**Hand-over after the visit to the electronics assembler**

They fill trays and load testers by hand on small benches, and people will keep working beside the machine. They want a desktop SCARA robot arm: four axes, 400 mm reach, 1.5 kg payload with the gripper included. We would build about 1,000 a year.

**Motion.** They need at least 200 mm of vertical stroke, 75° of swing to either side of straight ahead, and a full turn of the tool each way. Speeds are 1,000 mm/s vertically, 180°/s for the arm's joints and 1,000°/s for the tool. The tool must return to within ±0.02 mm. It runs two shifts a day, indoors, at 10 to 35 °C.

**Room.** A shelf hangs 760 mm above the bench. The base may cover 260 x 200 mm, plugs excepted. There is no space for a control cabinet. Two people carry it between benches, so 20 kg is the limit.

**What it meets.**
- Bench: four M6 threads on 212 x 124 mm, and two 5 mm pins 160 mm apart, 25 mm in front of the front threads.
- Tools: a 16 mm bore, 30 mm deep, drawn on by an M10 screw, with a 15-pole D-sub plug that takes 24 V at up to 0.6 A.
- Supply: 48 V from an external 240 W unit, with a rated load of 192 W.
- Signals: sixteen 24 V inputs, sixteen outputs, a conveyor encoder, two network ports and two USB ports.

**Safety and teaching.** Their stop buttons have two contacts. If either opens, the drives must lose power and the arm must not sink. Operators want to teach positions by leading the arm by hand.

**Our side.** The maker builds small automation machines. It cuts no gears, and its moulding tools can have three slides at most.

# The design

**What 1.5 kg at 400 mm does to the machine**

I estimate 8 kg of moving mass with the payload, centred about 0.29 m in front of the column when the arm is straight. Its weight is 80 N. If the lift pushes with 460 N for a moment, the column sees 460 x 0.29 = 130 N m of tilt. This is the load case for normal work.

About the shoulder, the payload has 1.5 x 0.4² = 0.24 kg m². With the links I reckon on 0.5 kg m².

**Where to put the vertical stroke**

A sliding tool shaft at the wrist would lift little mass. But its guide, screw and motor would ride at full reach, and each extra kilogram there adds 0.16 kg m² to the 0.5. I lift the whole arm on a fixed column instead, and accept a lift motor that carries 80 N.

The stroke becomes 240 mm. The carriage is 168 mm tall, and a 15 mm buffer at each end touches 2 mm beyond the travel. That needs 442 mm between the stops.

The lift motor could stand in the base, but the base is only 58.5 mm high inside and the motor with its brake is 100 mm long. It goes on top of the column, and the robot ends 687 mm above the bench.

**A screw that holds, and rails that don't twist**

A toothed belt would reach the speed, but if it broke the arm would fall. A 16 x 20 ball screw gives 3,000 rpm x 20 mm = 1,000 mm/s. The 0.64 N m motor gives 2π x 0.64 / 0.02 = 200 N, about 180 N after losses, against 80 N of weight. Its 1.3 N m brake holds about 400 N.

A matched pair of angular-contact bearings carries the screw at the top. The lower bearing floats as the screw warms.

One 15 mm rail would take the shoulder's 34 N m peak across its own width, 2.3 kN. Two rails 40 mm apart bring that to 850 N, shared by two blocks on each side. The blocks stand 109 mm apart in height, so the tilt gives 130 / 0.109 / 2 = 600 N on each.

The spine is a 6063 extrusion, a box round the screw, slotted in front from 165 mm above the bench upward so that the nut's bracket can pass. Only its rail seats, ends and front slot are milled.

**Shoulder and elbow without backlash**

One arc minute of play at 400 mm is 0.12 mm, six times the allowed error. That rules out ordinary planetary gearboxes here. I buy 50:1 strain-wave units with crossed-roller bearings. The flexspline stands still and the circular spline turns the link, so the ratio is 51.

| Axis | Motor | Output, rated / peak | Motor speed needed |
|---|---|---|---|
| Shoulder | 200 W, 0.64 N m | 16 / 34 N m | 1,530 rpm |
| Elbow | 100 W, 0.32 N m | 5.4 / 18 N m | 1,530 rpm |
| Wrist | 50 W, 0.16 N m | 1.4 / 4 N m | 1,667 rpm |

The reducers set the first two ratings, since the motors could give more. The shoulder's 16 N m accelerates 0.5 kg m² at 32 rad/s², so it reaches 180°/s in 0.1 s.

Both motors are frameless with hollow shafts, so the cable goes through the axis. Pilots with 0.01 mm of play centre the wave generator.

**A wrist that keeps its motor off the axis**

The motor could sit on top of the tool shaft. I put it 45.7 mm behind, where it leaves room for the tool socket. A 5:1 planetary gearbox and an 18 to 36 tooth belt give 10:1. The tool sits on the axis, so play here turns it but hardly moves it.

The shaft runs in a matched bearing pair with two steel spacers between, ground to one length together so that the preload stays as ground. Below the collar the shaft is 16 mm across and 28.5 mm long, with an M10 thread in its end.

**Making it at 1,000 a year**

- The carriage's load-bearing pieces and the link beams are milled 6061. Both joint seats of the inner beam are cut in one set-up.
- The base housing is die-cast A380, for its ribs, bosses and vents. Its foot and deck are milled.
- Column shells and arm covers are moulded PC-ABS with 2.5 to 3 mm walls. The shoulder cover needs three slides, and no other tool needs more.
- The shells are fixed at the collar. Their upper screws stand in slots with 1.1 mm either way, because the mouldings' shrinkage varies and warm plastic grows more than the aluminium spine.
- Hubs, adapters and motor housings are turned. The fan and chain brackets, the covers' stays and the lids are laser-cut sheet.

Gears, screw, rails, bearings, servos and encoders are bought.

**One cable past three moving axes**

With all drivers in the base, the motor and encoder leads of elbow and wrist would twist in the joints. I put a driver near each motor and chain them with one 6 mm bus cable. In the lift's drag chain a 6 mm cable would bend at under five diameters on the 28 mm radius. There it becomes two 3.5 mm leads, which roll at eight.

The controller, I/O and power boards stand on the rear panel's foot.

**Stopping, and leading by hand**

The stop's two channels hold two relays in series. Opening either drops the drive bus, the gate drivers and the lift's brake supply, so the brake closes. Shoulder and elbow turn about vertical axes and need no brake.

A button under the inner link asks for hand leading. The lift motor first takes the weight, then the brake opens, and the arm follows at 50 mm/s at most.

**Order of assembly and service**

1. Build the base and column, lower the screw in, then add rails, top plate, bearing housing and motor.
2. Fit the carriage and run it to the top, so that the nut centres the upper bearing housing. Only then tighten the motor's screws.
3. Build the shoulder in the carriage and the elbow in the inner beam, put each link's cover on, then bolt the link to its hub from below.
4. Fit the wrist drive from below, then the remaining covers.

With four screws out, the rear panel slides back like a drawer with all three boards. The tower tops snap off. The link covers come off only with their links, which is the price of having no seam down their sides.

**Check against the brief**

- Reach: met, 200 + 200 = 400 mm.
- Payload: torque and lift force suffice by calculation. Arm stiffness, and the reducers' bearings under the tilt at the lift's peak force, are to be tested. So is a run into the lift's buffers at full speed: stopped in 5 mm, it averages 100 m/s², and 8 x 100 x 0.29 = 230 N m is well above the 130 of normal work. What the reducers' bearings and the rails can bear must be worked out before that test, and the buffers made longer if it is less.
- Stroke, swing, tool turn: met, with 240 mm, ±85° and ±360°. Near the ends of the shoulder's swing the controller must keep the elbow from folding into the column or, low down, into the base.
- Speeds: met by calculation on all four axes, to be tested under load.
- Return within ±0.02 mm: to be tested.
- Height: met, 687 mm.
- Base: met, 230 x 177 mm over the panel's screw heads.
- Mass: met by estimate, about 17 kg. My own aim of 15.7 kg is missed.
- Supply: to be tested. The motors' ratings add up to 550 W against 192 W, so the axes can't all work at full power for long. What their working cycle draws, together with the electronics, has still to be worked out.
- Tool and signal connections: the tool's fit is met, with a 16 mm shaft that goes 28.5 mm into the 30 mm bore, and an M10 thread. So are the signals, with a 20-way socket each for the sixteen inputs and the sixteen outputs, one for the encoder, two for the network and two for USB. The tool's 15-pole socket is there, but its 0.6 A isn't shown until the converter's heat, named below, is settled.
- Bench: met, with four 6.6 mm holes on 212 x 124 mm and the pins' holes 160 mm apart, 25 mm in front. One pin enters a reamed 5 mm hole, the other a 5 mm slot along the line between the pins, with 1 mm either way. Two round holes would allow the customer's spacing a few hundredths of a millimetre at most.
- No cabinet: met. Only the supply, the stop button and the guard named below are outside.
- Stop: loss of power on either contact is met by the circuit. Not sinking is missed so far. The brake holds 400 N against 80 N, but the motor loses power at the same moment, so the arm can drop a little until the brake has closed. Before release, the drives' power must be made to go later than the brake's, by a fail-safe delay that is still to be measured and keeps the drives live that much longer.
- Hand teaching: missed so far. The hand is then within the arm's reach, and the ordinary controls alone hold the 50 mm/s. Before release, a separate monitor must cut the drives above that speed whenever the guard is open. How it reads the arm's speed, and how far the arm runs on after the cut, has still to be worked out. How well the arm follows the hand is to be tested.
- People beside the machine: missed without a guard. No joint has a force sensor, so a collision has to be found from motor current and position error, which is to be tested. Downward the lift's 460 N and the arm's weight of 80 N press with 540 N, so before release a guard must keep hands out of the arm's reach at working speed. It takes up bench room, the more the longer the arm needs to stop, and whether their small benches have that room is still to be checked.
- Two shifts, 10 to 35 °C: to be tested. The bus cable's life and the drivers' 24 V converters are the weak spots. I estimate 116 °C in the converter chip with the tool drawing 0.6 A in 50 °C air. The chip's limit and the number of bends the cable must last are still to be established; if the chip runs too hot, its heat must be led into the beam.
- No gear cutting, three slides at most: met.

The changes due before release aren't in the model yet: it lacks the drives' power delay, the separate speed monitor and the guard.

design.py (build123d, millimetres) builds the pieces and their assembly, and ends with product, the parts list, where each made piece names the folder of its shop programs. Its other words: bodies: what moves as one, the first standing still; joins: how the copies of a body hold; joints: a tree, each at 0 in the pose drawn; couples: gears, screws, belts and cables; cables: drawn only; order: each copy with the way it comes from, and how far; show: about six seconds of the product at work; stands: false if it is held, hung or bolted down; mounted: what a wall, door or bench holds; carries: the load of its use; yearly: how many are made in a year; spec: the ratings, loads, sizes and flows of such a product; drives: what moves each axis; tools: tool points with their payload; unit: two parts of one bought reducer or screw. Part 1 of 5:

FILE: design.py
"""Four-axis desktop SCARA: a lift column that carries two 200 mm links and a turning wrist."""

import functools
import math
from typing import NamedTuple

from build123d import *


UP, DOWN, LEFT, RIGHT, BACK, FRONT = (0, 0, 1), (0, 0, -1), (1, 0, 0), (-1, 0, 0), (0, 1, 0), (0, -1, 0)  # as the robot has them
SIDES = (1, -1)
STANDING = (Align.CENTER, Align.CENTER, Align.MIN)
PITCH = {2: 0.4, 2.5: 0.45, 3: 0.5, 4: 0.7, 5: 0.8, 6: 1.0, 10: 1.5}
CLEARANCE = {3: 3.4, 4: 4.5, 5: 5.5, 6: 6.6}
SUNK_HEAD = {3: 6.72, 4: 8.96, 5: 11.2}  # ISO 10642
PLAY, PRESS, BEARING_FIT = 0.04, 0.02, 0.01  # on the diameter of a pilot or a bonded seat, of a pressed pin or a bought part's pilot, of a bearing's journal
NIP, CLINCH_HOLE = 0.2, 4.2  # by which a clamped ring stands proud; hole for a self-clinching M3
TAKE_UP = 0.7  # a matched pair of bearings stands this far proud of its seat: it may come 0.5 under its width
LEAD_IN, SEAM_GAP = 0.5, 0.2  # chamfer of seats; between pieces that meet but don't bear on each other
DOWEL_PLAY = 1  # each way: of two dowels, one stands in a slot along the line between them
SHUT_OFF = 3  # lean of an edge along which the halves of a mould close on each other

# ---- Axes and pose
LINK, SHOULDER_Y = 200, -122
LOWEST, STROKE = 122, 240  # underside of the inner link
SHOULDER_SWING, ELBOW_SWING, WRIST_SWING = 85, 130, 360
HEIGHT, SHOULDER_ANGLE, ELBOW_ANGLE = 229, -13, -68.5

# ---- Base
PLATE_W, PLATE_D, PLATE_T, PLATE_R, PLATE_Y = 230, 175, 10, 20, -6.5
PLATE_CHAMFER, PLATE_DOWEL_IN = 0.4, 4  # its upper edge is broken; how far the housing's dowels stand in it
BENCH_BOLTS = [(x * 106, y * 62) for x in SIDES for y in SIDES]
BENCH_PINS = [(x * 80, -87) for x in SIDES]
HOUSING_W, HOUSING_D, HOUSING_R, HOUSING_WALL, HOUSING_DRAFT = 196, 160, 40, 3, 1
DECK, DECK_T = 73, 4.5
RIB_W, RIB_H, RIBS_X, RIBS_Y = 2.5, 7, (-43, -24, 24, 43), (-52, -27, 52)
BASE_SCREWS, BOSS_D, BOSS_Z = [(x * 80, y * 62) for x in SIDES for y in SIDES], 10, 55  # long screws draw the housing's milled foot down on the plate
BASE_DOWELS, DOWEL_PAD_W = [(x * 94, 36) for x in SIDES], 6
VENT_FIELD, VENT_Z, VENT_COLUMN, VENT_L, VENT_W, VENT_PITCH, VENT_ROWS, VENT_SLANT = 53, 39, 11, 19, 2, 4.5, 9, 28
WINDOW_W, WINDOW_TOP = 106, 66  # behind the panel
PANEL_W, PANEL_FROM, PANEL_TO, PANEL_T = 118, 3.5, 59, 1.5  # heights over the base plate
PANEL_SCREWS = [(x * 55.5, z) for x in SIDES for z in (9, 49)]
TRAY_W, TRAY_FRONT, TRAY_WINDOW = 103, -44, (72, 90)  # the panel's foot, on which the boards slide out as a drawer
POWER_BUTTON_AT, BUTTON_THREAD = (42, 58), (12, 0.75)  # on the rear panel
PCB_T, STACK_W, STACK_D, STACK_Y = 1.6, 100, 120, 18
STACK_HOLES = [(x * 45, y) for x in SIDES for y in (-55, 34)]
STACK_GAPS = (6, 15, 14)
POWER_Z, IO_Z, CONTROLLER_Z = (PLATE_T + sum(STACK_GAPS[: k + 1]) + k * PCB_T for k in range(3))
SOCKETS = {  # x, width and height of the cut-out, board; a Micro-Fit plug's latch lifts to 12.5 over the board
    "supply": (36, 13, 13, POWER_Z), "stop": (12, 18, 10, POWER_Z), "encoder": (-24, 33, 13.5, POWER_Z),
    "inputs": (23, 35, 13, IO_Z), "outputs": (-23, 35, 13, IO_Z),
    "lan 1": (21, 17, 14.5, CONTROLLER_Z), "lan 2": (1, 17, 14.5, CONTROLLER_Z), "usb 1": (-21, 8.5, 15.5, CONTROLLER_Z), "usb 2": (-37, 8.5, 15.5, CONTROLLER_Z)}
PEGS = {  # spacing of a socket's locating pegs, and their distance from the board's edge
    "supply": (0, 2.65), "stop": (4.7, 2.65), "encoder": (25, 4), "inputs": (22.7, 2.65), "outputs": (22.7, 2.65), "lan 1": (11.4, 7.45), "lan 2": (11.4, 7.45)}
PEG_D, PEG_IN, PLUG_OUT = 3, 4.65, 7.6  # Micro-Fit 3.0: its peg, how far that lies behind its mouth, and how far its plug stands out
RESISTOR_PLUG_X, BUS_PLUG_X, LINKS_X, BUTTON_PLUG_X, FAN_PLUG_X = -35, -22, (-9, 9, 27), 25, 36  # at the front edges of these boards
FAN, FAN_T, FAN_HOLES, FAN_X = 40, 10, 32, 81
FAN_FOOT = [(FAN_X - 11, y * 14) for y in SIDES]
RESISTOR_AT, RESISTOR_HOLES = (-75, -8), [(-10.7, -19.85), (10.7, 19.85)]  # 50 W aluminium case
RESISTOR_SIZE, RESISTOR_TAGS = (16, 50, 16), 70
RISER_HOLE = (-53, 0)  # the bus cable's way into the column
BUSH_D, BUSH_PLAY = 14, 0.5  # its bush snaps into the deck and is free in the foot plate

# ---- Column
COLUMN_R, SHELL_WALL, OPENING, SILL = 75.5, 3, 38, 86
CHEEK_GAP = 2.5  # between the carriage and a shell's edge, which may warp
SLOPE, SHELL_TOP, CAP_Z = 10, 645.5, 652.5  # heights on the column's axis
EDGE_GROOVE, EDGE_GROOVE_Y, EDGE_GROOVE_IN = (2.5, 0.6), -50, 11.5
EDGE_GROOVE_FOOT, COLLAR_SEAM = 96.5, (SILL + 0.5, 0.8)  # height and width of the fine seam above the collar
SHELL_SCREW_X, SHELL_SCREW_Y, SHELL_SCREW_Z, COLLAR_SCREW_Z = 65.5, 22, (224, 371, 513), 79
SHELL_SLIDE = 1.1  # a shell is located at its collar; its upper screws stand in slots, for 0.1% of shrinkage and 20 K either way
STRIPE_W, STRIPE_FROM, STRIPE_TO, STRIPE_ANGLE, STRIPE_T = 35, 131, 487, 9, 0.5
FRONT_R, FRONT_W, FRONT_BACK = 69, 50, -62
STRIP_FOOT_TOP, STRIP_FOOT_BLEND = 104, 10
UPPER_R, UPPER_FROM, UPPER_ANGLE, CAP_SEAM = 72, 428, 42, 600
PASSING_GAP, UPPER_LEAD_IN = 3, (1.2, 5)  # between the upper cover and what rises past it; depth and height of the slope at its lower edge
SEAM_GROOVE = (1.2, 0.6)  # height and depth, under the cap's skirt
UPPER_SCREWS = [(x * 32, -47) for x in SIDES]
CLAW_H, CLAW_T, CLAW_REACH = 10, 1.8, 2.5  # at the upper cover's lower edge, round the front strip's edges
CAP_FOOT_R, CAP_TOP_R, CAP_H, CAP_SINK_R, CAP_SINK = 67.5, 53, 25.5, 32, 4
LIGHT_FROM, LIGHT_H, LIGHT_Y = 12.5, 4.5, -15
CAP_POSTS, CAP_POST_L = [(x * 49, 0) for x in SIDES], 130
LAMP_W, LAMP_D, LAMP_Y, LAMP_Z, LAMP_HOLE = 50, 18, -37, 651, 17
WALL, DRAFT, EDGE_R = 2.5, 0.75, 1  # of the moulded covers

# ---- Lift
FOOT_T, SPINE_TOP, TOP_T = 12, 520, 10
SPINE_FOOT, TOP = DECK + FOOT_T, SPINE_TOP + TOP_T
SPINE_FRONT, CHAMBER_W, CHAMBER_FRONT, CHAMBER_BACK, SPINE_WALL = -23.5, 54, -14, 32, 3
SPINE_BACK = CHAMBER_BACK + SPINE_WALL
END_PORTS = [(x * 35.5, y) for x in SIDES for y in (-17, 37)]
PORTS = END_PORTS + [(x * 33.5, 10) for x in SIDES]
SPINE_DOWELS = [(x * 18, -18) for x in SIDES]
SLOT_W, SLOT_FROM, WING_HOLE_Z = 21, 165, 305
RAIL_X, RAIL_SEAT, RAIL_W, RAIL_H, RAIL_FROM, RAIL_L, RAIL_PITCH = 20, -22, 15, 12.5, 95, 420, 60  # size 15 profile rail
RAIL_HOLES = [RAIL_PITCH * (k + 0.5) for k in range(RAIL_L // RAIL_PITCH)]
BLOCK_W, BLOCK_L, BLOCK_H, BLOCK_HOLES, BLOCK_Z = 34, 57, 24, 26, (5.5, 114.5)
SCREW_Y, SCREW_D, SCREW_LEAD, SCREW_SHOULDER = 9, 16, 20, 484
NUT_D, NUT_CIRCLE, NUT_Z, NUT_BRACKET_H = 28, 38, 85, 23  # DIN 69051 flange
HOUSING_OD, HOUSING_FLANGE, RETAINER_CIRCLE, RETAINER_T, RETAINER_SPIGOT = 44, (54, 5), 36, 4, 2
HOUSING_FLOAT = 0.4  # its play in the top plate: the nut centres it, and the motor's screws clamp it there
MOUNT_Z = TOP + NIP
MOUNT_H, LIFT_FRAME, LIFT_PILOT, LIFT_CIRCLE = 30, 60, 50, 70  # 60 mm servo flange
COUPLING_Z, COUPLING_L, CLAMP_X, CLAMP_Z, CLAMP_TURN = 509, 34, 10.5, 4, -22  # the lower clamp is turned to face the spine's slot
SPOT_FACE = (7, 5.2)  # diameter and depth of the flat that the key's hole starts on
BUFFER_D, BUFFER_L, BUFFER_X, BUFFER_POCKET = 16, 15, 16, 20  # two at each end of the carriage; they take a run at full speed in a third of their length
OVERRUN, BUFFER_SQUEEZE = 2, BUFFER_L / 2  # past the stroke until they touch; how much further all else stays clear
CHAIN_X, CHAIN_R, CHAIN_END_Z, CHAIN_FIXED_Z, CHAIN_HOLES, CHAIN_END_L = 49.5, 28, 4, 246, (5, 13), 18
BUS_D, LEAD_D = 6, 3.5  # through the drag chain the bus runs as two thin leads side by side, which roll on 8 diameters
TIE_W, TIE_T, TONGUE_T, TONGUE_HEAD = 2.5, 1, 2, 2  # a cable tie binds both leads to a tongue on each of the chain's ends
TIE_Z = CHAIN_END_L + 1
CHAIN_FIXED_Y = CHAMBER_BACK - 6
CHAIN_MOVING_Y = CHAIN_FIXED_Y - 2 * CHAIN_R
DRIVER_L, DRIVER_W, DRIVER_GAP, LIFT_DRIVER_Z, LINK_DRIVER_X = 66, 44, 5, 380, 68
SHOULDER_DRIVER_X, SHOULDER_DRIVER_Z = 19, 129.5  # its lower plug lies beside the motor, its upper ones a bend's height under the roof
CLIP_Z, CLIP_REACH, CLIP_GAP, CLIP_T = 428, 8.5, 7, 1.3  # the P-clip that grips the bus above the lift's driver
DRIVER_HOLES = [(x * 15, y * 18) for x in SIDES for y in SIDES]
PLUGS = {"bus in": (-1, -13.5), "aux": (-1, 13.5), "bus out": (1, -2.5), "motor": (1, 13.3), "encoder": (1, -15.5)}  # end of the driver board, and y
MOTOR_PEGS = 4.7  # the motor's socket has eight ways, two to a phase
CLIP_X = PLUGS["bus out"][1] - CLIP_REACH

# ---- Carriage; heights count from the inner link's underside
SLED_BACK = RAIL_SEAT - BLOCK_H
SLED_W, SLED_T, SLED_FROM, SLED_TO = 84, 8, -24, 144
SLED_FRONT = SLED_BACK - SLED_T
DATUM_L, DATUM_H = 8, 1  # the pads that the right rail's blocks lie against
BUFFERS = [(x * BUFFER_X, SLED_BACK - SLED_T / 2) for x in SIDES]
LOWER_STOP, UPPER_STOP = LOWEST + SLED_FROM - BUFFER_L - OVERRUN, LOWEST + STROKE + SLED_TO + BUFFER_L + OVERRUN  # floors of the buffers' pockets
CHEEK_IN, CHEEK_OUT, RISER_BACK, RISER_FRONT = 27, 44, -72, -79
CHEEK_X = (CHEEK_IN + CHEEK_OUT) / 2
BRACKET_FROM, BRACKET_TO, SHOULDER_SEAT = 34, 62.5, 48.5
HEEL_FROM = 23  # the bracket's cheeks reach down behind the riser's front
CHEEK_TOP, CHEEK_RELIEF_R = UPPER_FROM - LOWEST - STROKE - OVERRUN - BUFFER_SQUEEZE - 2.5, UPPER_R + 1.5  # where they run under the upper cover
CHEEK_SCREW_Z, CHEEK_HOLE_Z, NECK_SCREW_Z = (28, 50), 39, (67.5, 79.5)
PLUG_WAY_D, PLUG_WAY_W = 13.5, 11.5  # a hole and a slot that pass the bus cable's plug
RISER_SCREW_X, RISER_SCREW_Z, RISER_BUFFER_Z = 38, 5.5, 18.5
SHELF_TOP, SHELF_T, SHELF_R, SHELF_TAPER, SHELF_KNEE, SHELF_SCREW_X = -1, 6, 47.5, 3.5, -100, 30
BACK_PLATE_T, BACK_PLATE_TOP, BACK_PLATE_SCREWS = 2, 190, [(x * 15, 40) for x in SIDES]
BRIDGE_Y = -UPPER_R - PASSING_GAP - BACK_PLATE_T
FORK_X, FORK_T, FORK_PRONG, FORK_GRIP = 32, 1.5, 3, 5  # two forks under the shoulder cover's roof hold the back plate's top edge
COVER_POSTS, COVER_POST_L = [(x * 38, -98) for x in SIDES], 120
HOOD_PROPS, HOOD_PROP_L = [(23.5, y * 11) for y in SIDES], 65  # on the shoulder's motor, under the cover's nose
CHAIN_BRACKET_FROM, CHAIN_BRACKET_Z = -5, (-1, 11.5)


# ---- Links; x runs from a link's own axis to the next
class Skin(NamedTuple):
    root: float  # radius about its own axis
    nose: float  # radius about the next
    beam: float  # depth of the beam
    top: float  # height of the tower
    rear: float  # x of the tower's rear edge at the top
    crest: float  # x where the roof begins to fall
    screws: tuple  # x, z of the side screws
    stay: tuple  # x, z of the screw in the tower's left side
    land: float  # top of the beam's lands under the side screws


INNER = Skin(32, 40, 32, 142, 127, 192, ((63, 6.5), (181, 6.5)), (163, 73), 12)
FOREARM = Skin(32, 32, 49, 169, 122, 182, ((45, 39.5), (121, 39.5)), (189, 127), 46)
FOREARM_DROP = 50
FLANK_LEAN, FOOT_R, FOOT_ANGLE, FOOT_STEP = 8.6, 25, 72, 5
GROOVES, GROOVE_W, GROOVE_DEPTH, RIM, ROOF_SINK = (7.5, 12, 16.5), 1.4, 0.6, 3, 1.5
SEAM, LIP_T, LIP_DEPTH, LIP_PLAY = GROOVES[0] - GROOVE_W / 2, 1.8, 10.5, 0.2  # a tower's top comes off at its first groove
CATCH_BACK, CATCH_W, BARB = 16, 10, 0.7  # its two catches lie behind the crest and hook into the third groove
HOOD_R, HOOD_FROM, HOOD_TOP, HOOD_CREST, HOOD_REAR = 48.5, 33, 196, -9, -56  # the shoulder cover
LID_T, BEAM_WALL, BEAM_ROOF, HUB_SINK = 2.5, 4.5, 4, 2
BEAM_PLAY, LAND_PLAY, LAND_L = 0.55, 0.2, 12  # a side, where the cover's draft brings it nearest to the beam, and to the lands under its screws
LID_SPLIT, LID_GAP = 121.5, 0.6  # the inner link's lid ends short of the elbow, which has a lid of its own; round each lid
INNER_LID_SCREWS = [(x, s * y) for x, y in ((27, 25), (115, 28)) for s in SIDES]
ELBOW_LID_SCREWS = [(145, s * 28) for s in SIDES]
FOREARM_LID_SCREWS = [(x, s * y) for x, y in ((25, 24), (193, 24.5)) for s in SIDES]
ELBOW_SEAT = 15
STOP_X, STOP_SIZE, STOP_SCREWS = 130.5, (15, 31, 8), 9
STOP_ANGLE, STOP_PAD, STOP_PAD_AT = 138, (10, 4, 7), (57, 33.5)  # its two pads lie flat on the forearm's side at this angle
RELEASE_X, RELEASE_D, RELEASE_H = 90, 17, 8  # the button under the inner link that asks for the lift to be led by hand
ROOF_SCREW_X, BLANK_X, BLANK_D, BLANK_HOLE = 48, -9, 12, 9.5  # the forearm's screw in its roof, and the plug in its lid
STAY_W, STAY_T, STAY_REACH = 12, 2, 10
BEZEL_AT, BEZEL_SIZE, WELL_SIZE, WELL_FLOOR, BEZEL_WALL = (194, 78), (32, 71), (23, 63), -4, 1.8  # on the far side
SOCKET_UP, SOCKET_HOLES, BUTTON_DOWN = 8, 33.3, 19  # D-sub 15
SOCKET_SHELL, SOCKET_CUT_OUT, SOCKET_POST_L = (24.7, 7.9, 2.6), (28.8, 11.4, 3.3), 4.5  # DA-15: length, width, corner; the cut-out for rear mounting
BUTTON_CAP, BUTTON_CAP_BORE, BUTTON_BUSH, BUTTON_STROKE = (14, 7, 3.5), 2.5, 2.3, 1.5
BUTTON_CAP_Z = BUTTON_BUSH + BUTTON_STROKE + 0.5  # pressed home, the cap stays clear of the bush

# ---- Wrist; heights count from the forearm's underside
TOOL_D, TOOL_L, TOOL_THREAD, COLLAR_PROUD = 16, 30, (10, 15), 1.5  # the tool shaft: an M10 in its end draws a tool up to its collar
TOOL_BORE = TOOL_THREAD[0] - PITCH[TOOL_THREAD[0]]
WRIST_BEARING, WRIST_BEARING_Z = (17, 30, 7), (20, 39 + TAKE_UP)  # a matched pair of 71903, back to back
BELT_PITCH, BELT_W, BELT_Z, BELT_CENTRES, TEETH = 3, 9, 5.5, 45.7, (18, 36)  # 174-3GT, right behind the lid
COLLAR_T, RING_T, KEY, KEY_Z = 3, 6, (5, 12), 10.5  # DIN 6885 A key
BELT_ROOF, PLATE_TOP, BELT_SLIDE = 17, 29, 1.5  # ceilings of the pockets for belt and motor plate; the plate's travel each way
MOTOR_X, MOTOR_PLATE_T, GEARBOX_H, GEARBOX_RATIO, GEARBOX_CIRCLE = LINK - BELT_CENTRES, 6, 50, 5, 35
WRIST_FRAME, WRIST_PILOT, WRIST_CIRCLE = 40, 30, 46  # 40 mm servo flange
MOTOR_PLATE_SCREWS = [(MOTOR_X + x * 27, y * 18.5) for x in SIDES for y in SIDES]


# ---- Strain-wave joints; heights count from the face that the reducer stands on
class Drive(NamedTuple):
    outside: float  # reducer
    circle: float
    bolts: int
    ring: float  # height of the crossed-roller bearing
    hat: float  # flexspline's flange
    flex: float  # flexspline's diameter
    spline: float  # circular spline's diameter
    spline_h: float
    bearing: tuple  # bore, outside, width
    stator: tuple  # outside, bore, length
    rotor: tuple
    neck: float  # the hub's pilot in the link
    link_circle: float
    link_screw: float

    top = property(lambda j: j.ring + j.hat)
    output = property(lambda j: -1 - j.spline_h)
    hub_foot = property(lambda j: j.output - HUB_FLANGE - HUB_NECK)
    motor = property(lambda j: j.top + ADAPTER_T)
    lower = property(lambda j: j.motor + SPIGOT - j.bearing[2])
    stator_z = property(lambda j: j.motor + MOTOR_FLANGE)
    rotor_z = property(lambda j: j.stator_z + (j.stator[2] - j.rotor[2]) / 2)
    upper = property(lambda j: j.stator_z + j.stator[2] + 3.5)
    roof = property(lambda j: j.upper + j.bearing[2] + 3)
    journal = property(lambda j: j.bearing[0] - 1)  # under wave generator and encoder ring
    land = property(lambda j: j.bearing[0] - 2)  # under the seal; the wave generator passes over it
    pilot = property(lambda j: j.spline - 2)  # the flexspline's bore, which centres the adapter
    tube = property(lambda j: j.bearing[0] - 5)
    lead_hole = property(lambda j: j.stator[0] / 2 - 4.5)
    o_rings = property(lambda j: (j.spline + 3, j.spline - 12))  # middle diameters, under the adapter and on the hub


SIZE_17 = Drive(80, 74, 12, 16, 3, 43, 60, 6.5, (20, 32, 7), (60, 35, 26), (34, 23, 18), 46, 37, 4)
SIZE_14 = Drive(70, 64, 8, 14, 2.5, 36, 50, 6, (17, 26, 5), (50, 30, 22), (29, 20, 14), 37, 30, 3)
WAVE_RATIO = 50
HUB_FLANGE, HUB_NECK, ADAPTER_T, SPIGOT, MOTOR_FLANGE, SEAL_H, ENCODER_EARS = 4, 10, 8, 2, 4, 4, 21
WAVE_FIT, WAVE_TOP, SPRING_ROOM = 0.03, 6, 1  # the wave generator's press fit, and the shoulder that stops it; room for the bearings' wave washer
PILOT_PLAY = 0.01  # of the two pilots that centre the wave generator, which may run 0.02 off the reducer's axis
ENCODER_EAR_T, BRIDGE_POST_L, GUIDE_T, GUIDE_PLAY = 3, 10, 5, 0.3  # on the motor: encoder, posts, the cable tube's guide, then the cable bridge
GUIDE_Z = ENCODER_EAR_T + BRIDGE_POST_L


# ================================================================ Holes, outlines and places
class Holes(NamedTuple):
    kind: str  # plain, tap, ream, slot (along x, for a dowel), pocket (milled, with a flat floor), or seat: a bored pocket with a lead-in
    d: float
    depth: float
    at: list
    way: tuple = DOWN
    through: bool = True
    sink: float = 0  # countersink
    pocket: tuple = ()  # counterbore: diameter, depth


def clear(m, depth, at, way=DOWN, **more):
    return Holes("plain", CLEARANCE[m], depth, at, way, **more)


def sunk(m, depth, at, way=DOWN):
    return Holes("plain", CLEARANCE[m], depth, at, way, sink=SUNK_HEAD[m])


def tapped(m, depth, at, way=DOWN, through=False):
    return Holes("tap", m, depth, at, way, through)


def doweled(d, depth, at, through=True):
    """For two dowels on a line along x: a reamed hole that places the piece, and a slot that keeps it from turning."""
    return {"dowel slot": Holes("slot", d, depth, at[:1], through=through), "dowel": Holes("ream", d, depth, at[1:], through=through)}


def clinched(t, at):
    """Holes for self-clinching nuts in the upright of an angle."""
    return Holes("plain", CLINCH_HOLE, t, at, RIGHT)


def level(points, z):
    return [(x, y, z) for x, y in points]


def facing(points, y):
    return [(x, y, z) for x, z in points]


def circle_of(d, count, start=0, centre=(0, 0)):
    turns = [math.radians(start + 360 * k / count) for k in range(count)]
    return [(centre[0] + d / 2 * math.cos(a), centre[1] + d / 2 * math.sin(a)) for a in turns]


def tan(degrees):
    return math.tan(math.radians(degrees))


def turned(*profile):
    """A solid of revolution about z from corners (diameter, z), or (diameter, z, chamfer)."""
    with BuildPart() as part:
        with BuildSketch(Plane.XZ) as section:
            with BuildLine():
                Polyline([(p[0] / 2, p[1]) for p in profile], close=True)
            make_face()
            for d, z, size in (p for p in profile if len(p) == 3):
                chamfer(section.vertices().sort_by_distance((d / 2, z, 0))[0], size)
        revolve(axis=Axis.Z)
    return part.part


def ring(bore, outside, z0, z1):
    return turned((bore, z0), (outside, z0), (outside, z1), (bore, z1))


def drill_depth(h):
    """How far the drill's full diameter goes."""
    return h.depth + (0 if h.through else {"tap": 3 * PITCH.get(h.d, 0), "ream": 1}.get(h.kind, 0))


def slot_shape(h):
    with BuildPart() as part:
        with BuildSketch():
            SlotCenterToCenter(2 * DOWEL_PLAY, h.d)
        extrude(amount=-h.depth)
    return part.part


def hole_shape(h):
    core = h.d - PITCH[h.d] if h.kind == "tap" else h.d
    if h.sink:
        mouth = [(0, 1.5), (h.sink, 1.5), (h.sink, 0), (h.d, (h.d - h.sink) / 2)]
    elif h.pocket:
        mouth = [(0, 0), (h.pocket[0], 0), (h.pocket[0], -h.pocket[1]), (h.d, -h.pocket[1])]
    elif h.kind == "seat":
        mouth = [(0, 0), (h.d + 2 * LEAD_IN, 0), (h.d, -LEAD_IN)]
    else:
        mouth = [(0, 0), (h.d, 0)]
    end = [(h.d, -h.depth)]
    if h.through or h.kind in ("seat", "pocket"):
        return turned(*mouth, *end, (0, -h.depth))
    if core < h.d:
        end += [(core, -h.depth), (core, -drill_depth(h))]
    return turned(*mouth, *end, (0, -drill_depth(h) - 0.3 * core))


def mouths(h, above=0):
    """A place at each hole with z pointing out of it: where a screw's head bears, if it lies so far above."""
    out = -Vector(h.way)
    return [Plane(Vector(p) + out * above, z_dir=out).location for p in h.at]


def seats(h):
    return mouths(h, -h.pocket[1] if h.pocket else 0)


def drill(holes):
    """Takes these holes out of the part that is being built."""
    for h in holes.values():
        cutter = slot_shape(h) if h.kind == "slot" else hole_shape(h)
        add([place * cutter for place in mouths(h)], mode=Mode.SUBTRACT)


def oval(x0, r0, x1, r1, z=0):
    """The outline round two circles on the x axis, at height z."""
    s = (r0 - r1) / (x1 - x0)
    c = math.sqrt(1 - s * s)
    a, b = (x0 + r0 * s, r0 * c), (x1 + r1 * s, r1 * c)
    with BuildSketch(Plane.XY.offset(z)) as outline:
        with BuildLine():
            Line((a[0], -a[1]), (b[0], -b[1]))
            ThreePointArc((b[0], -b[1]), (x1 + r1, 0), b)
            Line(b, a)
            ThreePointArc(a, (x0 - r0, 0), (a[0], -a[1]))
        make_face()
    return outline.sketch


def wall_plane(y):
    """A sketch plane across the robot with x and z as they are; it is extruded toward the front."""
    return Plane.XZ.offset(-y)


CARRIAGE = Pos(0, 0, HEIGHT)
SHOULDER = CARRIAGE * Pos(0, SHOULDER_Y, 0) * Rot(0, 0, -90)
ARM = SHOULDER * Rot(0, 0, SHOULDER_ANGLE)
FORE = ARM * Pos(LINK, 0, -FOREARM_DROP) * Rot(0, 0, ELBOW_ANGLE)
WRIST = FORE * Pos(LINK, 0, 0)
J1, J1_OUT = SHOULDER * Pos(0, 0, SHOULDER_SEAT), ARM * Pos(0, 0, SHOULDER_SEAT)
J2 = ARM * Pos(LINK, 0, ELBOW_SEAT)
J2_OUT = J2 * Rot(0, 0, ELBOW_ANGLE)
SCREW = Pos(0, SCREW_Y, 0)
CAP = Pos(0, 0, CAP_Z) * Rot(SLOPE, 0, 0)
PANEL = Plane((0, HOUSING_D / 2, PLATE_T), RIGHT, (0, 1, tan(HOUSING_DRAFT))).location


# ================================================================ Base
PLATE_HOLES = {
    "bench": clear(6, PLATE_T, level(BENCH_BOLTS, PLATE_T)),
    "locating slot": Holes("slot", 5, PLATE_T, level(BENCH_PINS[:1], PLATE_T)),
    "locating": Holes("ream", 5, PLATE_T, level(BENCH_PINS[1:], PLATE_T)),
    **doweled(3, PLATE_DOWEL_IN + 0.5, level(BASE_DOWELS, PLATE_T), through=False),
    "fan": tapped(3, PLATE_T, level(FAN_FOOT, PLATE_T), through=True),
    "resistor": tapped(3, PLATE_T, level([(RESISTOR_AT[0] + x, RESISTOR_AT[1] + y) for x, y in RESISTOR_HOLES], PLATE_T), through=True),
    "housing": sunk(5, PLATE_T, level(BASE_SCREWS, 0), UP)}


def make_base_plate():
    with BuildPart() as part:
        with BuildSketch(), Locations((0, PLATE_Y)):
            RectangleRounded(PLATE_W, PLATE_D, PLATE_R)
        extrude(amount=PLATE_T)
        chamfer(part.faces().sort_by(Axis.Z)[-1].edges(), PLATE_CHAMFER)
        drill(PLATE_HOLES)
    return part.part


HOUSING_HOLES = {
    "spine": clear(6, DECK_T, level(PORTS, DECK)),
    **doweled(4, DECK_T, level(SPINE_DOWELS, DECK)),
    "cable": Holes("plain", BUSH_D, DECK_T, level([RISER_HOLE], DECK)),
    "bosses": tapped(5, 11.5, level(BASE_SCREWS, BOSS_Z), UP),
    "foot dowels": Holes("ream", 3 - PRESS, 9, level(BASE_DOWELS, PLATE_T), UP, False),
    "panel": tapped(3, 5.5, [tuple((PANEL * Pos(x, y, 0)).position) for x, y in PANEL_SCREWS], (0, -1, -tan(HOUSING_DRAFT)), True)}


def housing_block(inset, top):
    with BuildPart() as part:
        with BuildSketch(Plane.XY.offset(PLATE_T)):
            RectangleRounded(HOUSING_W - 2 * inset, HOUSING_D - 2 * inset, HOUSING_R - inset)
        extrude(amount=top - PLATE_T, taper=HOUSING_DRAFT)
        fillet(part.faces().sort_by(Axis.Z)[-1].edges(), 1.5)
    return part.part


def housing_window():
    with BuildPart() as part:
        with BuildSketch(wall_plane(HOUSING_D / 2 + 2)), Locations((0, PLATE_T - 1)):
            Trapezoid(WINDOW_W, WINDOW_TOP - PLATE_T + 1, 90 - SHUT_OFF, align=(Align.CENTER, Align.MIN))
        extrude(amount=10)
    return part.part


def vents(side):
    """The sunk field on one side with its two columns of slanted slots."""
    face = Plane((side * (HOUSING_W / 2 - (VENT_Z - PLATE_T) * tan(HOUSING_DRAFT)), 0, VENT_Z), (0, side, 0), (side, 0, tan(HOUSING_DRAFT)))
    with BuildPart() as part:
        with BuildSketch(face.offset(-0.8)):
            RectangleRounded(VENT_FIELD, VENT_FIELD, 3)
        extrude(amount=3, taper=-10)
        with BuildSketch(Plane(face.origin, face.x_dir, (side, 0, 0))), GridLocations(2 * VENT_COLUMN, VENT_PITCH, 2, VENT_ROWS):
            SlotOverall(VENT_L, VENT_W, rotation=side * VENT_SLANT)
        extrude(amount=-HOUSING_WALL - 1.5)
    return part.part


@functools.cache
def housing_casting():
    under = DECK - DECK_T
    with BuildPart() as room:
        add(housing_block(HOUSING_WALL, under))
        lengthwise = [(x, RIBS_Y[-1] - HOUSING_D / 2) for x in RIBS_X]  # they end at the last cross rib, before the sockets
        for size, spots in (((RIB_W, HOUSING_D), lengthwise), ((2 * HOUSING_W, RIB_W), [(0, y) for y in RIBS_Y])):
            with BuildSketch(Plane.XY.offset(under - RIB_H)), Locations(spots):
                Rectangle(*size)
            extrude(amount=RIB_H + 1, taper=-3, mode=Mode.SUBTRACT)
        with BuildSketch(Plane.XY.offset(BOSS_Z)):  # a boss in each corner
            for x, y in BASE_SCREWS:
                SlotCenterPoint((x + math.copysign(5, x), y + math.copysign(5, y)), (x, y), BOSS_D)
        extrude(amount=DECK - BOSS_Z, taper=-2, mode=Mode.SUBTRACT)
        with BuildSketch(Plane.XY.offset(BOSS_Z)), Locations(BASE_SCREWS):  # cored for its tap drill
            Circle(2)
        extrude(amount=11.5, taper=2)
        with BuildSketch(Plane.XY.offset(PLATE_T)):  # pads for the foot's dowels, and under the panel's screws
            for x, y in BASE_DOWELS:
                SlotCenterPoint((x + math.copysign(5, x), y), (x, y), DOWEL_PAD_W)
            with Locations([(x * (WINDOW_W / 2 + 1), HOUSING_D / 2) for x in SIDES]):
                Rectangle(10, 10)
        extrude(amount=DECK - PLATE_T, taper=-HOUSING_DRAFT, mode=Mode.SUBTRACT)
    with BuildPart() as part:
        add(housing_block(0, DECK))
        add([room.part, housing_window(), *map(vents, SIDES)], mode=Mode.SUBTRACT)
    return part.part


def make_base_housing():
    with BuildPart() as part:
        add(housing_casting())
        drill(HOUSING_HOLES)
    return part.part


PANEL_BEND = 90 + HOUSING_DRAFT
BEND_BACK = PANEL_T * tan(PANEL_BEND / 2)  # from the inside corner to where the bend ends
PANEL_FOOT = PANEL_T / math.cos(math.radians(HOUSING_DRAFT)) + BEND_BACK
TRAY_BACK = HOUSING_D / 2 - PANEL_T * tan(HOUSING_DRAFT) - BEND_BACK
TRAY_STANDOFFS = [(x, y + STACK_Y) for x, y in STACK_HOLES]


def panel_face():
    """The upright, as seen from behind."""
    with BuildSketch() as face:
        with Locations((0, (PANEL_FROM + PANEL_TO) / 2)):
            RectangleRounded(PANEL_W, PANEL_TO - PANEL_FROM, 2.5)
        with Locations((0, PANEL_FOOT)):
            Rectangle(TRAY_W, PANEL_FROM, align=(Align.CENTER, Align.MIN))
        for x, w, h, board in SOCKETS.values():
            with Locations((-x, board + PCB_T - PLATE_T - 0.4 + h / 2)):
                RectangleRounded(w, h, 0.5, mode=Mode.SUBTRACT)
        with Locations(PANEL_SCREWS):
            Circle(CLEARANCE[3] / 2, mode=Mode.SUBTRACT)
        with Locations((-POWER_BUTTON_AT[0], POWER_BUTTON_AT[1] - PLATE_T)):
            Circle(BUTTON_THREAD[0] / 2 + 0.1, mode=Mode.SUBTRACT)
    return face.sketch


def tray_plan():
    with BuildSketch() as plan:
        with Locations((0, TRAY_FRONT)):
            Rectangle(TRAY_W, TRAY_BACK - TRAY_FRONT, align=(Align.CENTER, Align.MIN))
        fillet(plan.vertices().group_by(Axis.Y)[0], 4)
        with Locations((0, STACK_Y)):
            RectangleRounded(*TRAY_WINDOW, 8, mode=Mode.SUBTRACT)
        with Locations(TRAY_STANDOFFS):
            Circle(CLINCH_HOLE / 2, mode=Mode.SUBTRACT)
    return plan.sketch


def make_rear_panel():
    """With its four screws out it slides back with all three boards: fuses, cell, plugs, fan and resistor are reached with the robot on its bench."""
    with BuildPart() as part:
        extrude(Pos(0, 0, PLATE_T) * tray_plan(), PANEL_T, dir=UP)
        with BuildSketch(wall_plane(TRAY_BACK)), Locations((0, PLATE_T + PANEL_T / 2)):
            Rectangle(TRAY_W, PANEL_T)
        revolve(axis=Axis((0, TRAY_BACK, PLATE_T + 2 * PANEL_T), LEFT), revolution_arc=PANEL_BEND)
        extrude(PANEL * panel_face(), PANEL_T, dir=Plane(PANEL).z_dir)
    return part.part


def angle_piece(foot, upright, width, t):
    """Sheet bent square, inside radius t: the foot lies on z = 0 toward -x, the upright's outer face is x = 0."""
    with BuildPart() as part:
        with BuildSketch(Plane.XZ) as section:
            Polygon((-foot, 0), (0, 0), (0, upright), (-t, upright), (-t, t), (-foot, t), align=None)
            fillet(section.vertices().sort_by_distance((0, 0, 0))[0], 2 * t)
            fillet(section.vertices().sort_by_distance((-t, t, 0))[0], t)
        extrude(amount=width / 2, both=True)
    return part.part


FAN_UP = VENT_Z - PLATE_T
FAN_BRACKET = (16, FAN_UP + FAN / 2 + 1, FAN + 2, PANEL_T)
FAN_BRACKET_HOLES = {
    "foot": clear(3, PANEL_T, [(x - FAN_X, y, PANEL_T) for x, y in FAN_FOOT]),
    "air": Holes("plain", FAN - 5, PANEL_T, [(0, 0, FAN_UP)], RIGHT),
    "fan": clinched(PANEL_T, [(0, y * FAN_HOLES / 2, FAN_UP + z * FAN_HOLES / 2) for y in SIDES for z in SIDES])}


def make_fan_bracket():
    with BuildPart() as part:
        add(angle_piece(*FAN_BRACKET))
        drill(FAN_BRACKET_HOLES)
    return part.part


def bare_board(length, width, holes, pegs=()):
    with BuildPart() as part:
        with BuildSketch():
            RectangleRounded(length, width, 2)
            with Locations(holes):
                Circle(1.6, mode=Mode.SUBTRACT)
            if pegs:
                with Locations(pegs):
                    Circle(PEG_D / 2, mode=Mode.SUBTRACT)
        extrude(amount=PCB_T)
    return part.part


def rear_pegs(board):
    return sorted({(SOCKETS[name][0] + x * span / 2, STACK_D / 2 - inside) for name, (span, inside) in PEGS.items() if SOCKETS[name][3] == board
                   for x in SIDES})


def make_power_board():
    return bare_board(STACK_W, STACK_D, STACK_HOLES, rear_pegs(POWER_Z) + [(x, PEG_IN - STACK_D / 2) for x in (BUS_PLUG_X, RESISTOR_PLUG_X)])


def make_io_board():
    return bare_board(STACK_W, STACK_D, STACK_HOLES, rear_pegs(IO_Z))


def make_controller_board():
    return bare_board(STACK_W, STACK_D, STACK_HOLES, rear_pegs(CONTROLLER_Z))


def make_driver_board():
    pegs = [PLUGS["bus in"], PLUGS["bus out"], *((PLUGS["motor"][0], PLUGS["motor"][1] + y * MOTOR_PEGS / 2) for y in SIDES)]
    return bare_board(DRIVER_L, DRIVER_W, DRIVER_HOLES, [(end * (DRIVER_L / 2 - PEG_IN), y) for end, y in pegs])


LAMP_HOLES = [(x * LAMP_HOLE, 0) for x in SIDES]


def make_light_board():
    return bare_board(LAMP_W, LAMP_D, LAMP_HOLES)


# ================================================================ Column and lift
FOOT_SEAT = 9.5  # a 6000 floats in it as the screw warms
DOWEL_RELIEF = (8, 2)  # diameter and depth: the dowels' holes are opened from below, so that a thin cutter reaches through the slot
FOOT_HOLES = {
    "bearing": Holes("seat", 26, FOOT_SEAT, [(0, SCREW_Y, SPINE_FOOT)], through=False),
    "relief": Holes("plain", 20, FOOT_T - FOOT_SEAT, [(0, SCREW_Y, SPINE_FOOT - FOOT_SEAT)]),
    "spine": clear(6, FOOT_T, level(PORTS, SPINE_FOOT)),
    **doweled(4, FOOT_T - DOWEL_RELIEF[1], level(SPINE_DOWELS, SPINE_FOOT)),
    "dowel relief": Holes("pocket", *DOWEL_RELIEF, level(SPINE_DOWELS, DECK), UP, False),
    "cable": Holes("plain", BUSH_D + BUSH_PLAY, FOOT_T, level([RISER_HOLE], SPINE_FOOT)),
    "buffers": Holes("pocket", BUFFER_POCKET, SPINE_FOOT - LOWER_STOP, level(BUFFERS, SPINE_FOOT), through=False),
    "left": tapped(3, 7, [(SHELL_SCREW_X, y * SHELL_SCREW_Y, COLLAR_SCREW_Z) for y in SIDES], RIGHT),
    "right": tapped(3, 7, [(-SHELL_SCREW_X, y * SHELL_SCREW_Y, COLLAR_SCREW_Z) for y in SIDES], LEFT),
    "strip": tapped(3, 8.5, [(0, FRONT_BACK, COLLAR_SCREW_Z)], BACK)}


def column_plate(radius, z, thickness, holes):
    with BuildPart() as part:
        with BuildSketch(Plane.XY.offset(z)):
            Circle(radius)
            with Locations((0, FRONT_BACK)):
                Rectangle(2 * SHELL_SCREW_X, SPINE_BACK + 8.5 - FRONT_BACK, align=(Align.CENTER, Align.MIN), mode=Mode.INTERSECT)
        extrude(amount=thickness)
        drill(holes)
    return part.part


def make_foot_plate():
    return column_plate(COLUMN_R - SHELL_WALL - 1.5, DECK, FOOT_T, FOOT_HOLES)


LIFT_BOLTS = circle_of(LIFT_CIRCLE, 4, 45, (0, SCREW_Y))
TOP_HOLES = {
    "housing": Holes("seat", HOUSING_OD + HOUSING_FLOAT, TOP_T, [(0, SCREW_Y, TOP)]),
    "spine": clear(6, TOP_T, level(END_PORTS, TOP)),
    **doweled(4, TOP_T, level(SPINE_DOWELS, TOP)),
    "motor": tapped(4, TOP_T, level(LIFT_BOLTS, TOP), through=True),
    "posts": clear(4, TOP_T, level(CAP_POSTS, TOP)),
    "cover": tapped(4, TOP_T, level(UPPER_SCREWS, TOP), through=True),
    "buffers": Holes("pocket", BUFFER_POCKET, UPPER_STOP - SPINE_TOP, level(BUFFERS, SPINE_TOP), UP, False),
    "strip": tapped(3, 7, [(0, FRONT_BACK, TOP - TOP_T / 2)], BACK)}


def make_top_plate():
    with BuildPart() as part:
        add(column_plate(UPPER_R - WALL - 1.5, SPINE_TOP, TOP_T, TOP_HOLES))
        with BuildSketch(Plane.XY.offset(SPINE_TOP)), Locations([(x * (FRONT_W + CLAW_T + 6 - CLAW_REACH) / 2, FRONT_BACK) for x in SIDES]):
            RectangleRounded(CLAW_REACH + CLAW_T + 8, 2 * (CLAW_T + 1), 2)  # the upper cover's claws pass here
        extrude(amount=TOP_T, mode=Mode.SUBTRACT)
    return part.part


WING_IN = CHAIN_X + 8.5
SPINE_HOLES = {
    "rails": tapped(4, CHAMBER_FRONT - RAIL_SEAT, [(x * RAIL_X, RAIL_SEAT, RAIL_FROM + z) for x in SIDES for z in RAIL_HOLES], BACK, True),
    "cables": Holes("plain", 14, SPINE_WALL, [(x * CHAIN_X, SPINE_BACK, WING_HOLE_Z) for x in SIDES], FRONT),
    "chain": tapped(3, SPINE_WALL, [(CHAIN_X, SPINE_BACK, CHAIN_FIXED_Z + z) for z in CHAIN_HOLES], FRONT, True),
    "driver": tapped(3, SPINE_WALL, [(y, SPINE_BACK, LIFT_DRIVER_Z + x) for x, y in DRIVER_HOLES], FRONT, True),
    "clip": tapped(3, SPINE_WALL, [(CLIP_X, SPINE_BACK, CLIP_Z)], FRONT, True),
    "left": tapped(3, SHELL_SCREW_X - WING_IN, [(SHELL_SCREW_X, SHELL_SCREW_Y, z) for z in SHELL_SCREW_Z], RIGHT, True),
    "right": tapped(3, SHELL_SCREW_X - WING_IN, [(-SHELL_SCREW_X, SHELL_SCREW_Y, z) for z in SHELL_SCREW_Z], LEFT, True),
    "foot": tapped(6, 16, level(PORTS, SPINE_FOOT), UP),
    "dowels": Holes("ream", 4 - PRESS, 9, level(SPINE_DOWELS, SPINE_FOOT), UP, False),
    "top": tapped(6, 16, level(END_PORTS, SPINE_TOP)),
    "top dowels": Holes("ream", 4 - PRESS, 9, level(SPINE_DOWELS, SPINE_TOP), DOWN, False)}


def spine_section():
    """A closed box round the screw, with two wings that carry the shells and the drag chain."""
    side, near, far = CHAMBER_W / 2 + SPINE_WALL, SHELL_SCREW_Y - 4, SHELL_SCREW_Y + 4
    half = [(END_PORTS[0][0], SPINE_FRONT), (END_PORTS[0][0], CHAMBER_FRONT), (side, CHAMBER_FRONT), (side, CHAMBER_BACK), (WING_IN, CHAMBER_BACK),
            (WING_IN, near),
            (SHELL_SCREW_X, near), (SHELL_SCREW_X, far), (WING_IN + 2, SPINE_BACK)]
    with BuildSketch() as section:
        Polygon(*half, *[(-x, y) for x, y in reversed(half)], align=None)
        fillet([v for v in section.vertices() if abs(v.X) > CHAIN_X], 1)
        with Locations(PORTS):
            Circle(6)
        with Locations((0, SCREW_Y)):
            RectangleRounded(CHAMBER_W, CHAMBER_BACK - CHAMBER_FRONT, 3, mode=Mode.SUBTRACT)
        with Locations(PORTS):
            Circle(2.5, mode=Mode.SUBTRACT)
    return section.sketch


def make_spine():
    datum = RAIL_X + RAIL_W / 2
    with BuildPart() as part:
        extrude(Pos(0, 0, SPINE_FOOT) * spine_section(), SPINE_TOP - SPINE_FOOT, dir=UP)
        with BuildSketch(wall_plane(RAIL_SEAT)), Locations((-datum, SPINE_FOOT)):
            Rectangle(2 * datum + 1, SPINE_TOP - SPINE_FOOT, align=Align.MIN)  # both rail seats; the right rail lies against the shoulder
        extrude(amount=3, mode=Mode.SUBTRACT)
        with BuildSketch(wall_plane(CHAMBER_FRONT)), Locations((0, SPINE_TOP)):
            SlotOverall(2 * (SPINE_TOP - SLOT_FROM), SLOT_W, rotation=90)
        extrude(amount=10, mode=Mode.SUBTRACT)
        drill(SPINE_HOLES)
    return part.part


RETAINER_TOP = SCREW_SHOULDER - RETAINER_SPIGOT
HOUSING_FOOT = RETAINER_TOP + TAKE_UP
RETAINER_BOLTS = circle_of(RETAINER_CIRCLE, 4, 45)
BEARING_HOUSING_HOLES = {
    "retainer": tapped(3, 7.5, level(RETAINER_BOLTS, HOUSING_FOOT), UP),
    "spot face": Holes("pocket", *SPOT_FACE, [(CLAMP_X, -HOUSING_OD / 2, COUPLING_Z + CLAMP_Z)], BACK, False),
    "key": Holes("plain", 5, 8, [(CLAMP_X, SPOT_FACE[1] - HOUSING_OD / 2, COUPLING_Z + CLAMP_Z)], BACK)}  # reaches the coupling's lower clamp
RETAINER_HOLES = {"screws": clear(3, RETAINER_T, level(RETAINER_BOLTS, RETAINER_TOP - RETAINER_T), UP)}


def bearing_housing_blank():
    d, (flange, t), top = HOUSING_OD - PLAY, HOUSING_FLANGE, SCREW_SHOULDER + 16  # a matched pair of 7001, back to back
    return turned((28, HOUSING_FOOT, LEAD_IN), (d, HOUSING_FOOT, LEAD_IN), (d, TOP), (flange - PLAY, TOP), (flange - PLAY, TOP + t, LEAD_IN),
                  (34, TOP + t, LEAD_IN), (34, top + 3), (24, top + 3), (24, top), (28, top))


def retainer_blank():
    z = RETAINER_TOP - RETAINER_T
    return turned((23, z, LEAD_IN), (HOUSING_OD - 1, z, LEAD_IN), (HOUSING_OD - 1, RETAINER_TOP), (28 - PLAY, RETAINER_TOP), (28 - PLAY, SCREW_SHOULDER, 0.3),
                  (23, SCREW_SHOULDER))


def finished(blank, holes):
    with BuildPart() as part:
        add(blank)
        drill(holes)
    return part.part


def make_bearing_housing():
    return finished(bearing_housing_blank(), BEARING_HOUSING_HOLES)


def make_bearing_retainer():
    return finished(retainer_blank(), RETAINER_HOLES)


MOUNT_RECESS = HOUSING_FLANGE[1] - NIP
MOUNT_HOLES = {
    "pilot": Holes("seat", LIFT_PILOT, MOUNT_H - MOUNT_RECESS, [(0, 0, MOUNT_RECESS)], UP),
    "lead-in": Holes("seat", LIFT_PILOT, 2 * LEAD_IN, [(0, 0, MOUNT_H)]),
    "screws": clear(4, MOUNT_H, level(circle_of(LIFT_CIRCLE, 4, 45), 0), UP),
    "housing": Holes("seat", HOUSING_FLANGE[0], MOUNT_RECESS, [(0, 0, 0)], UP, False),
    "key": Holes("plain", 5, 20, [(CLAMP_X, -LIFT_FRAME / 2, COUPLING_Z + COUPLING_L - CLAMP_Z - MOUNT_Z)], BACK)}  # reaches the coupling's upper clamp


def make_motor_mount():
    with BuildPart() as part:
        with BuildSketch():
            RectangleRounded(LIFT_FRAME, LIFT_FRAME, 4)
        extrude(amount=MOUNT_H)
        drill(MOUNT_HOLES)
    return part.part


FRONT_FROM, FRONT_TO = DECK + 0.5, TOP - 0.5
FRONT_HOLES = {
    "top": sunk(3, FRONT_R + FRONT_BACK, [(0, -FRONT_R + 0.1, TOP - TOP_T / 2)], BACK),
    "foot": clear(3, FRONT_R + FRONT_BACK, [(0, -FRONT_R, COLLAR_SCREW_Z)], BACK)}
STRIP_FOOT_HOLES = {"screw": sunk(3, WALL + 0.1, [(0, -FRONT_R - WALL + 0.1, COLLAR_SCREW_Z)], BACK)}  # behind the collar

def front_section():
    with BuildSketch() as section:
        Circle(FRONT_R)
        with Locations((0, FRONT_BACK)):
            Rectangle(FRONT_W, 10, align=(Align.CENTER, Align.MAX), mode=Mode.INTERSECT)
    return section.sketch


def make_front_strip():
    with BuildPart() as part:
        extrude(Pos(0, 0, FRONT_FROM) * front_section(), FRONT_TO - FRONT_FROM, dir=UP)
        drill(FRONT_HOLES)
    return part.part


def make_strip_foot():
    """It covers the front strip's lower end, and sweeps out to the sill on either side."""
    edge, tip = FRONT_W / 2, FRONT_W / 2 + STRIP_FOOT_BLEND + 0.5
    half = [(edge, FRONT_FROM), (edge, SPINE_FOOT + SEAM_GAP), (tip, SPINE_FOOT + SEAM_GAP), (tip, SILL + 1), (edge, SILL + 1), (edge, STRIP_FOOT_TOP)]
    with BuildPart() as part:
        with BuildSketch(wall_plane(FRONT_BACK + 3)) as outline:
            Polygon(*half, *[(-x, z) for x, z in reversed(half)], align=None)
            fillet([v for v in outline.vertices() if abs(abs(v.X) - edge) + abs(v.Y - SILL - 1) < 0.01], STRIP_FOOT_BLEND)
        extrude(amount=13, taper=DRAFT)
        add(ring(2 * FRONT_R, 2 * (FRONT_R + WALL), DECK, STRIP_FOOT_TOP + 1), mode=Mode.INTERSECT)
        drill(STRIP_FOOT_HOLES)
    return part.part


COLLAR_SPOTS, SLOT_SPOTS = [(y * SHELL_SCREW_Y, COLLAR_SCREW_Z) for y in SIDES[::-1]], [(SHELL_SCREW_Y, z) for z in SHELL_SCREW_Z]
SHELL_SPOTS, BOSS_WALL = COLLAR_SPOTS + SLOT_SPOTS, 1.7
SHELL_HOLES = {name: clear(3, COLUMN_R - SHELL_SCREW_X, [(COLUMN_R, y, z) for y, z in spots], RIGHT, pocket=(d, COLUMN_R - SHELL_SCREW_X - WALL))
               for name, spots, d in (("collar", COLLAR_SPOTS, 6.2), ("slots", SLOT_SPOTS, 5.6 + 2 * SHELL_SLIDE))}
STRIPE_PLANE = Plane.YZ.rotated((0, 0, STRIPE_ANGLE))


def skin_cut(outline, depth):
    """What an outline, seen from the side, takes off the shell's surface."""
    with BuildPart() as part:
        extrude(outline, COLUMN_R + 2, dir=LEFT)
        Cylinder(COLUMN_R - depth, 700, align=STANDING, mode=Mode.SUBTRACT)
    return part.part


def groove_outline(foot, inset):
    y, z, top = EDGE_GROOVE_Y + inset, foot + inset, SHELL_TOP - EDGE_GROOVE_IN - inset
    with BuildSketch(Plane.YZ) as outline:
        Polygon((y, z), (80, z), (80, top + 80 * tan(SLOPE)), (y, top + y * tan(SLOPE)), align=None)
        fillet(outline.vertices().group_by(Axis.X)[0], 11 - inset)
    return outline.sketch


def shell_recesses():
    """The groove along a shell's edge with the collar's seam, and the bed of its side strip."""
    with BuildSketch(Plane.YZ) as bed, Locations((0.97 * COLUMN_R * math.sin(math.radians(STRIPE_ANGLE)), (STRIPE_FROM + STRIPE_TO) / 2)):
        SlotOverall(STRIPE_TO - STRIPE_FROM + 0.6, STRIPE_W + 0.4, rotation=90)
    groove, seam = (groove_outline(foot, 0) - groove_outline(foot, width) for foot, width in ((EDGE_GROOVE_FOOT, EDGE_GROOVE[0]), COLLAR_SEAM))
    return [skin_cut(groove + seam, EDGE_GROOVE[1]), skin_cut(bed.sketch, STRIPE_T)]


def shell_slots():
    with BuildPart() as part:
        with BuildSketch(Plane.YZ.offset(SHELL_SCREW_X)), Locations(SLOT_SPOTS):
            SlotOverall(3 + 2 * SHELL_SLIDE, CLEARANCE[3], rotation=90)
        extrude(amount=WALL)
    return part.part


@functools.cache
def make_left_shell():
    lean = tan(DRAFT)
    with BuildPart() as part:
        add(ring(2 * (COLUMN_R - SHELL_WALL), 2 * COLUMN_R, DECK, SHELL_TOP + 20))
        split(bisect_by=Plane.YZ.offset(SEAM_GAP))
        split(bisect_by=Plane((0, 0, SHELL_TOP), z_dir=(lean, tan(SLOPE), -1)))
        split(bisect_by=Plane((COLUMN_R, 0, DECK + 0.1), z_dir=(lean, 0, 1)))
        with BuildSketch(Plane.XZ.rotated((0, 0, OPENING))) as opening:  # its edge is radial
            Polygon((-60, SILL - 1), (0, SILL), (0, SHELL_TOP - 11.5), (60, SHELL_TOP + 0.5), (60, CAP_Z + 30), (-60, CAP_Z + 30), align=None)
            fillet(opening.vertices().sort_by_distance((0, SILL, 0))[0], 9)
            fillet(opening.vertices().sort_by_distance((0, SHELL_TOP - 11.5, 0))[0], 22)
        extrude(amount=COLUMN_R + 2, mode=Mode.SUBTRACT)
        with BuildSketch(Plane.XZ) as relief:  # inside, the edge stands back from the carriage
            Polygon((0, SILL + 1), (CHEEK_OUT + CHEEK_GAP, SILL + 2), (CHEEK_OUT + CHEEK_GAP, CAP_Z + 30), (0, CAP_Z + 30), align=None)
            fillet(relief.vertices().sort_by_distance((CHEEK_OUT, SILL, 0))[0], 9)
        extrude(amount=COLUMN_R + 2, mode=Mode.SUBTRACT)
        add(shell_recesses(), mode=Mode.SUBTRACT)
        with BuildPart():
            with BuildSketch(Plane.YZ.offset(SHELL_SCREW_X)):
                for h in SHELL_HOLES.values():
                    with Locations([(y, z) for _, y, z in h.at]):
                        Circle(h.pocket[0] / 2 + BOSS_WALL)
            extrude(amount=8, taper=-2)
            Cylinder(COLUMN_R - SHELL_WALL / 2, 700, align=STANDING, mode=Mode.INTERSECT)
        drill(SHELL_HOLES)
        add(shell_slots(), mode=Mode.SUBTRACT)
    return part.part


def make_right_shell():
    with BuildPart() as part:
        add(mirror(make_left_shell(), Plane.YZ, mode=Mode.PRIVATE))
    return part.part


STRIPE_SCREWS, STRIPE_HOLE = SHELL_SCREW_Z[:2], 6.8
STRIPE_SCREW_ANGLE = math.degrees(math.asin(SHELL_SCREW_Y / COLUMN_R))


@functools.cache
def make_left_side_strip():
    with BuildPart() as part:
        with BuildSketch(STRIPE_PLANE), Locations((0, (STRIPE_FROM + STRIPE_TO) / 2)):
            SlotOverall(STRIPE_TO - STRIPE_FROM, STRIPE_W, rotation=90)
        extrude(amount=COLUMN_R + 2)
        add(ring(2 * (COLUMN_R - STRIPE_T), 2 * COLUMN_R, DECK, SHELL_TOP), mode=Mode.INTERSECT)
        with BuildSketch(Plane.YZ.rotated((0, 0, STRIPE_SCREW_ANGLE))), Locations([(0, z) for z in STRIPE_SCREWS]):
            Circle(STRIPE_HOLE / 2)
        extrude(amount=COLUMN_R + 2, mode=Mode.SUBTRACT)
    return part.part


def make_right_side_strip():
    with BuildPart() as part:
        add(mirror(make_left_side_strip(), Plane.YZ, mode=Mode.PRIVATE))
    return part.part


UPPER_EDGE = -UPPER_R * math.cos(math.radians(UPPER_ANGLE))
LEDGE_T, LEDGE_R, LEDGE_BACK, UPPER_TO = 1.5, 0.8, -40, CAP_SEAM - 0.6  # the ledge at its thin end, and the round at its root
LEDGE_TOP = TOP + LEDGE_T + (LEDGE_BACK - UPPER_SCREWS[0][1] + 3.5) * tan(2 * DRAFT)  # under a screw's head


def seam_groove():
    height, depth = SEAM_GROOVE
    return turned((2 * (UPPER_R - depth), UPPER_TO - height), (2 * UPPER_R + 2, UPPER_TO - height - 0.3), (2 * UPPER_R + 2, UPPER_TO),
                  (2 * (UPPER_R - depth), UPPER_TO))


def upper_lead_in():
    depth, height = UPPER_LEAD_IN
    return turned((2 * (UPPER_R - depth), UPPER_FROM), (2 * UPPER_R + 2, UPPER_FROM), (2 * (UPPER_R + depth), UPPER_FROM + 2 * height))


def claw_throats(depth=CLAW_H):
    """The room for the front strip's edges in the two claws; it widens downward, as a lead-in."""
    corner, edge = ((x, -math.sqrt(FRONT_R ** 2 - x ** 2)) for x in (FRONT_W / 2 - CLAW_REACH - 1, FRONT_W / 2))
    with BuildPart() as part:
        with BuildSketch(Plane.XY.offset(UPPER_FROM + CLAW_H)):
            Polygon((corner[0], corner[1] - SEAM_GAP), (edge[0] + SEAM_GAP, edge[1] - SEAM_GAP), (edge[0] + SEAM_GAP, FRONT_BACK + SEAM_GAP),
                    (corner[0], FRONT_BACK + SEAM_GAP), align=None)
        extrude(amount=-depth, taper=-2 * DRAFT)
        mirror(about=Plane.YZ)
    return part.part
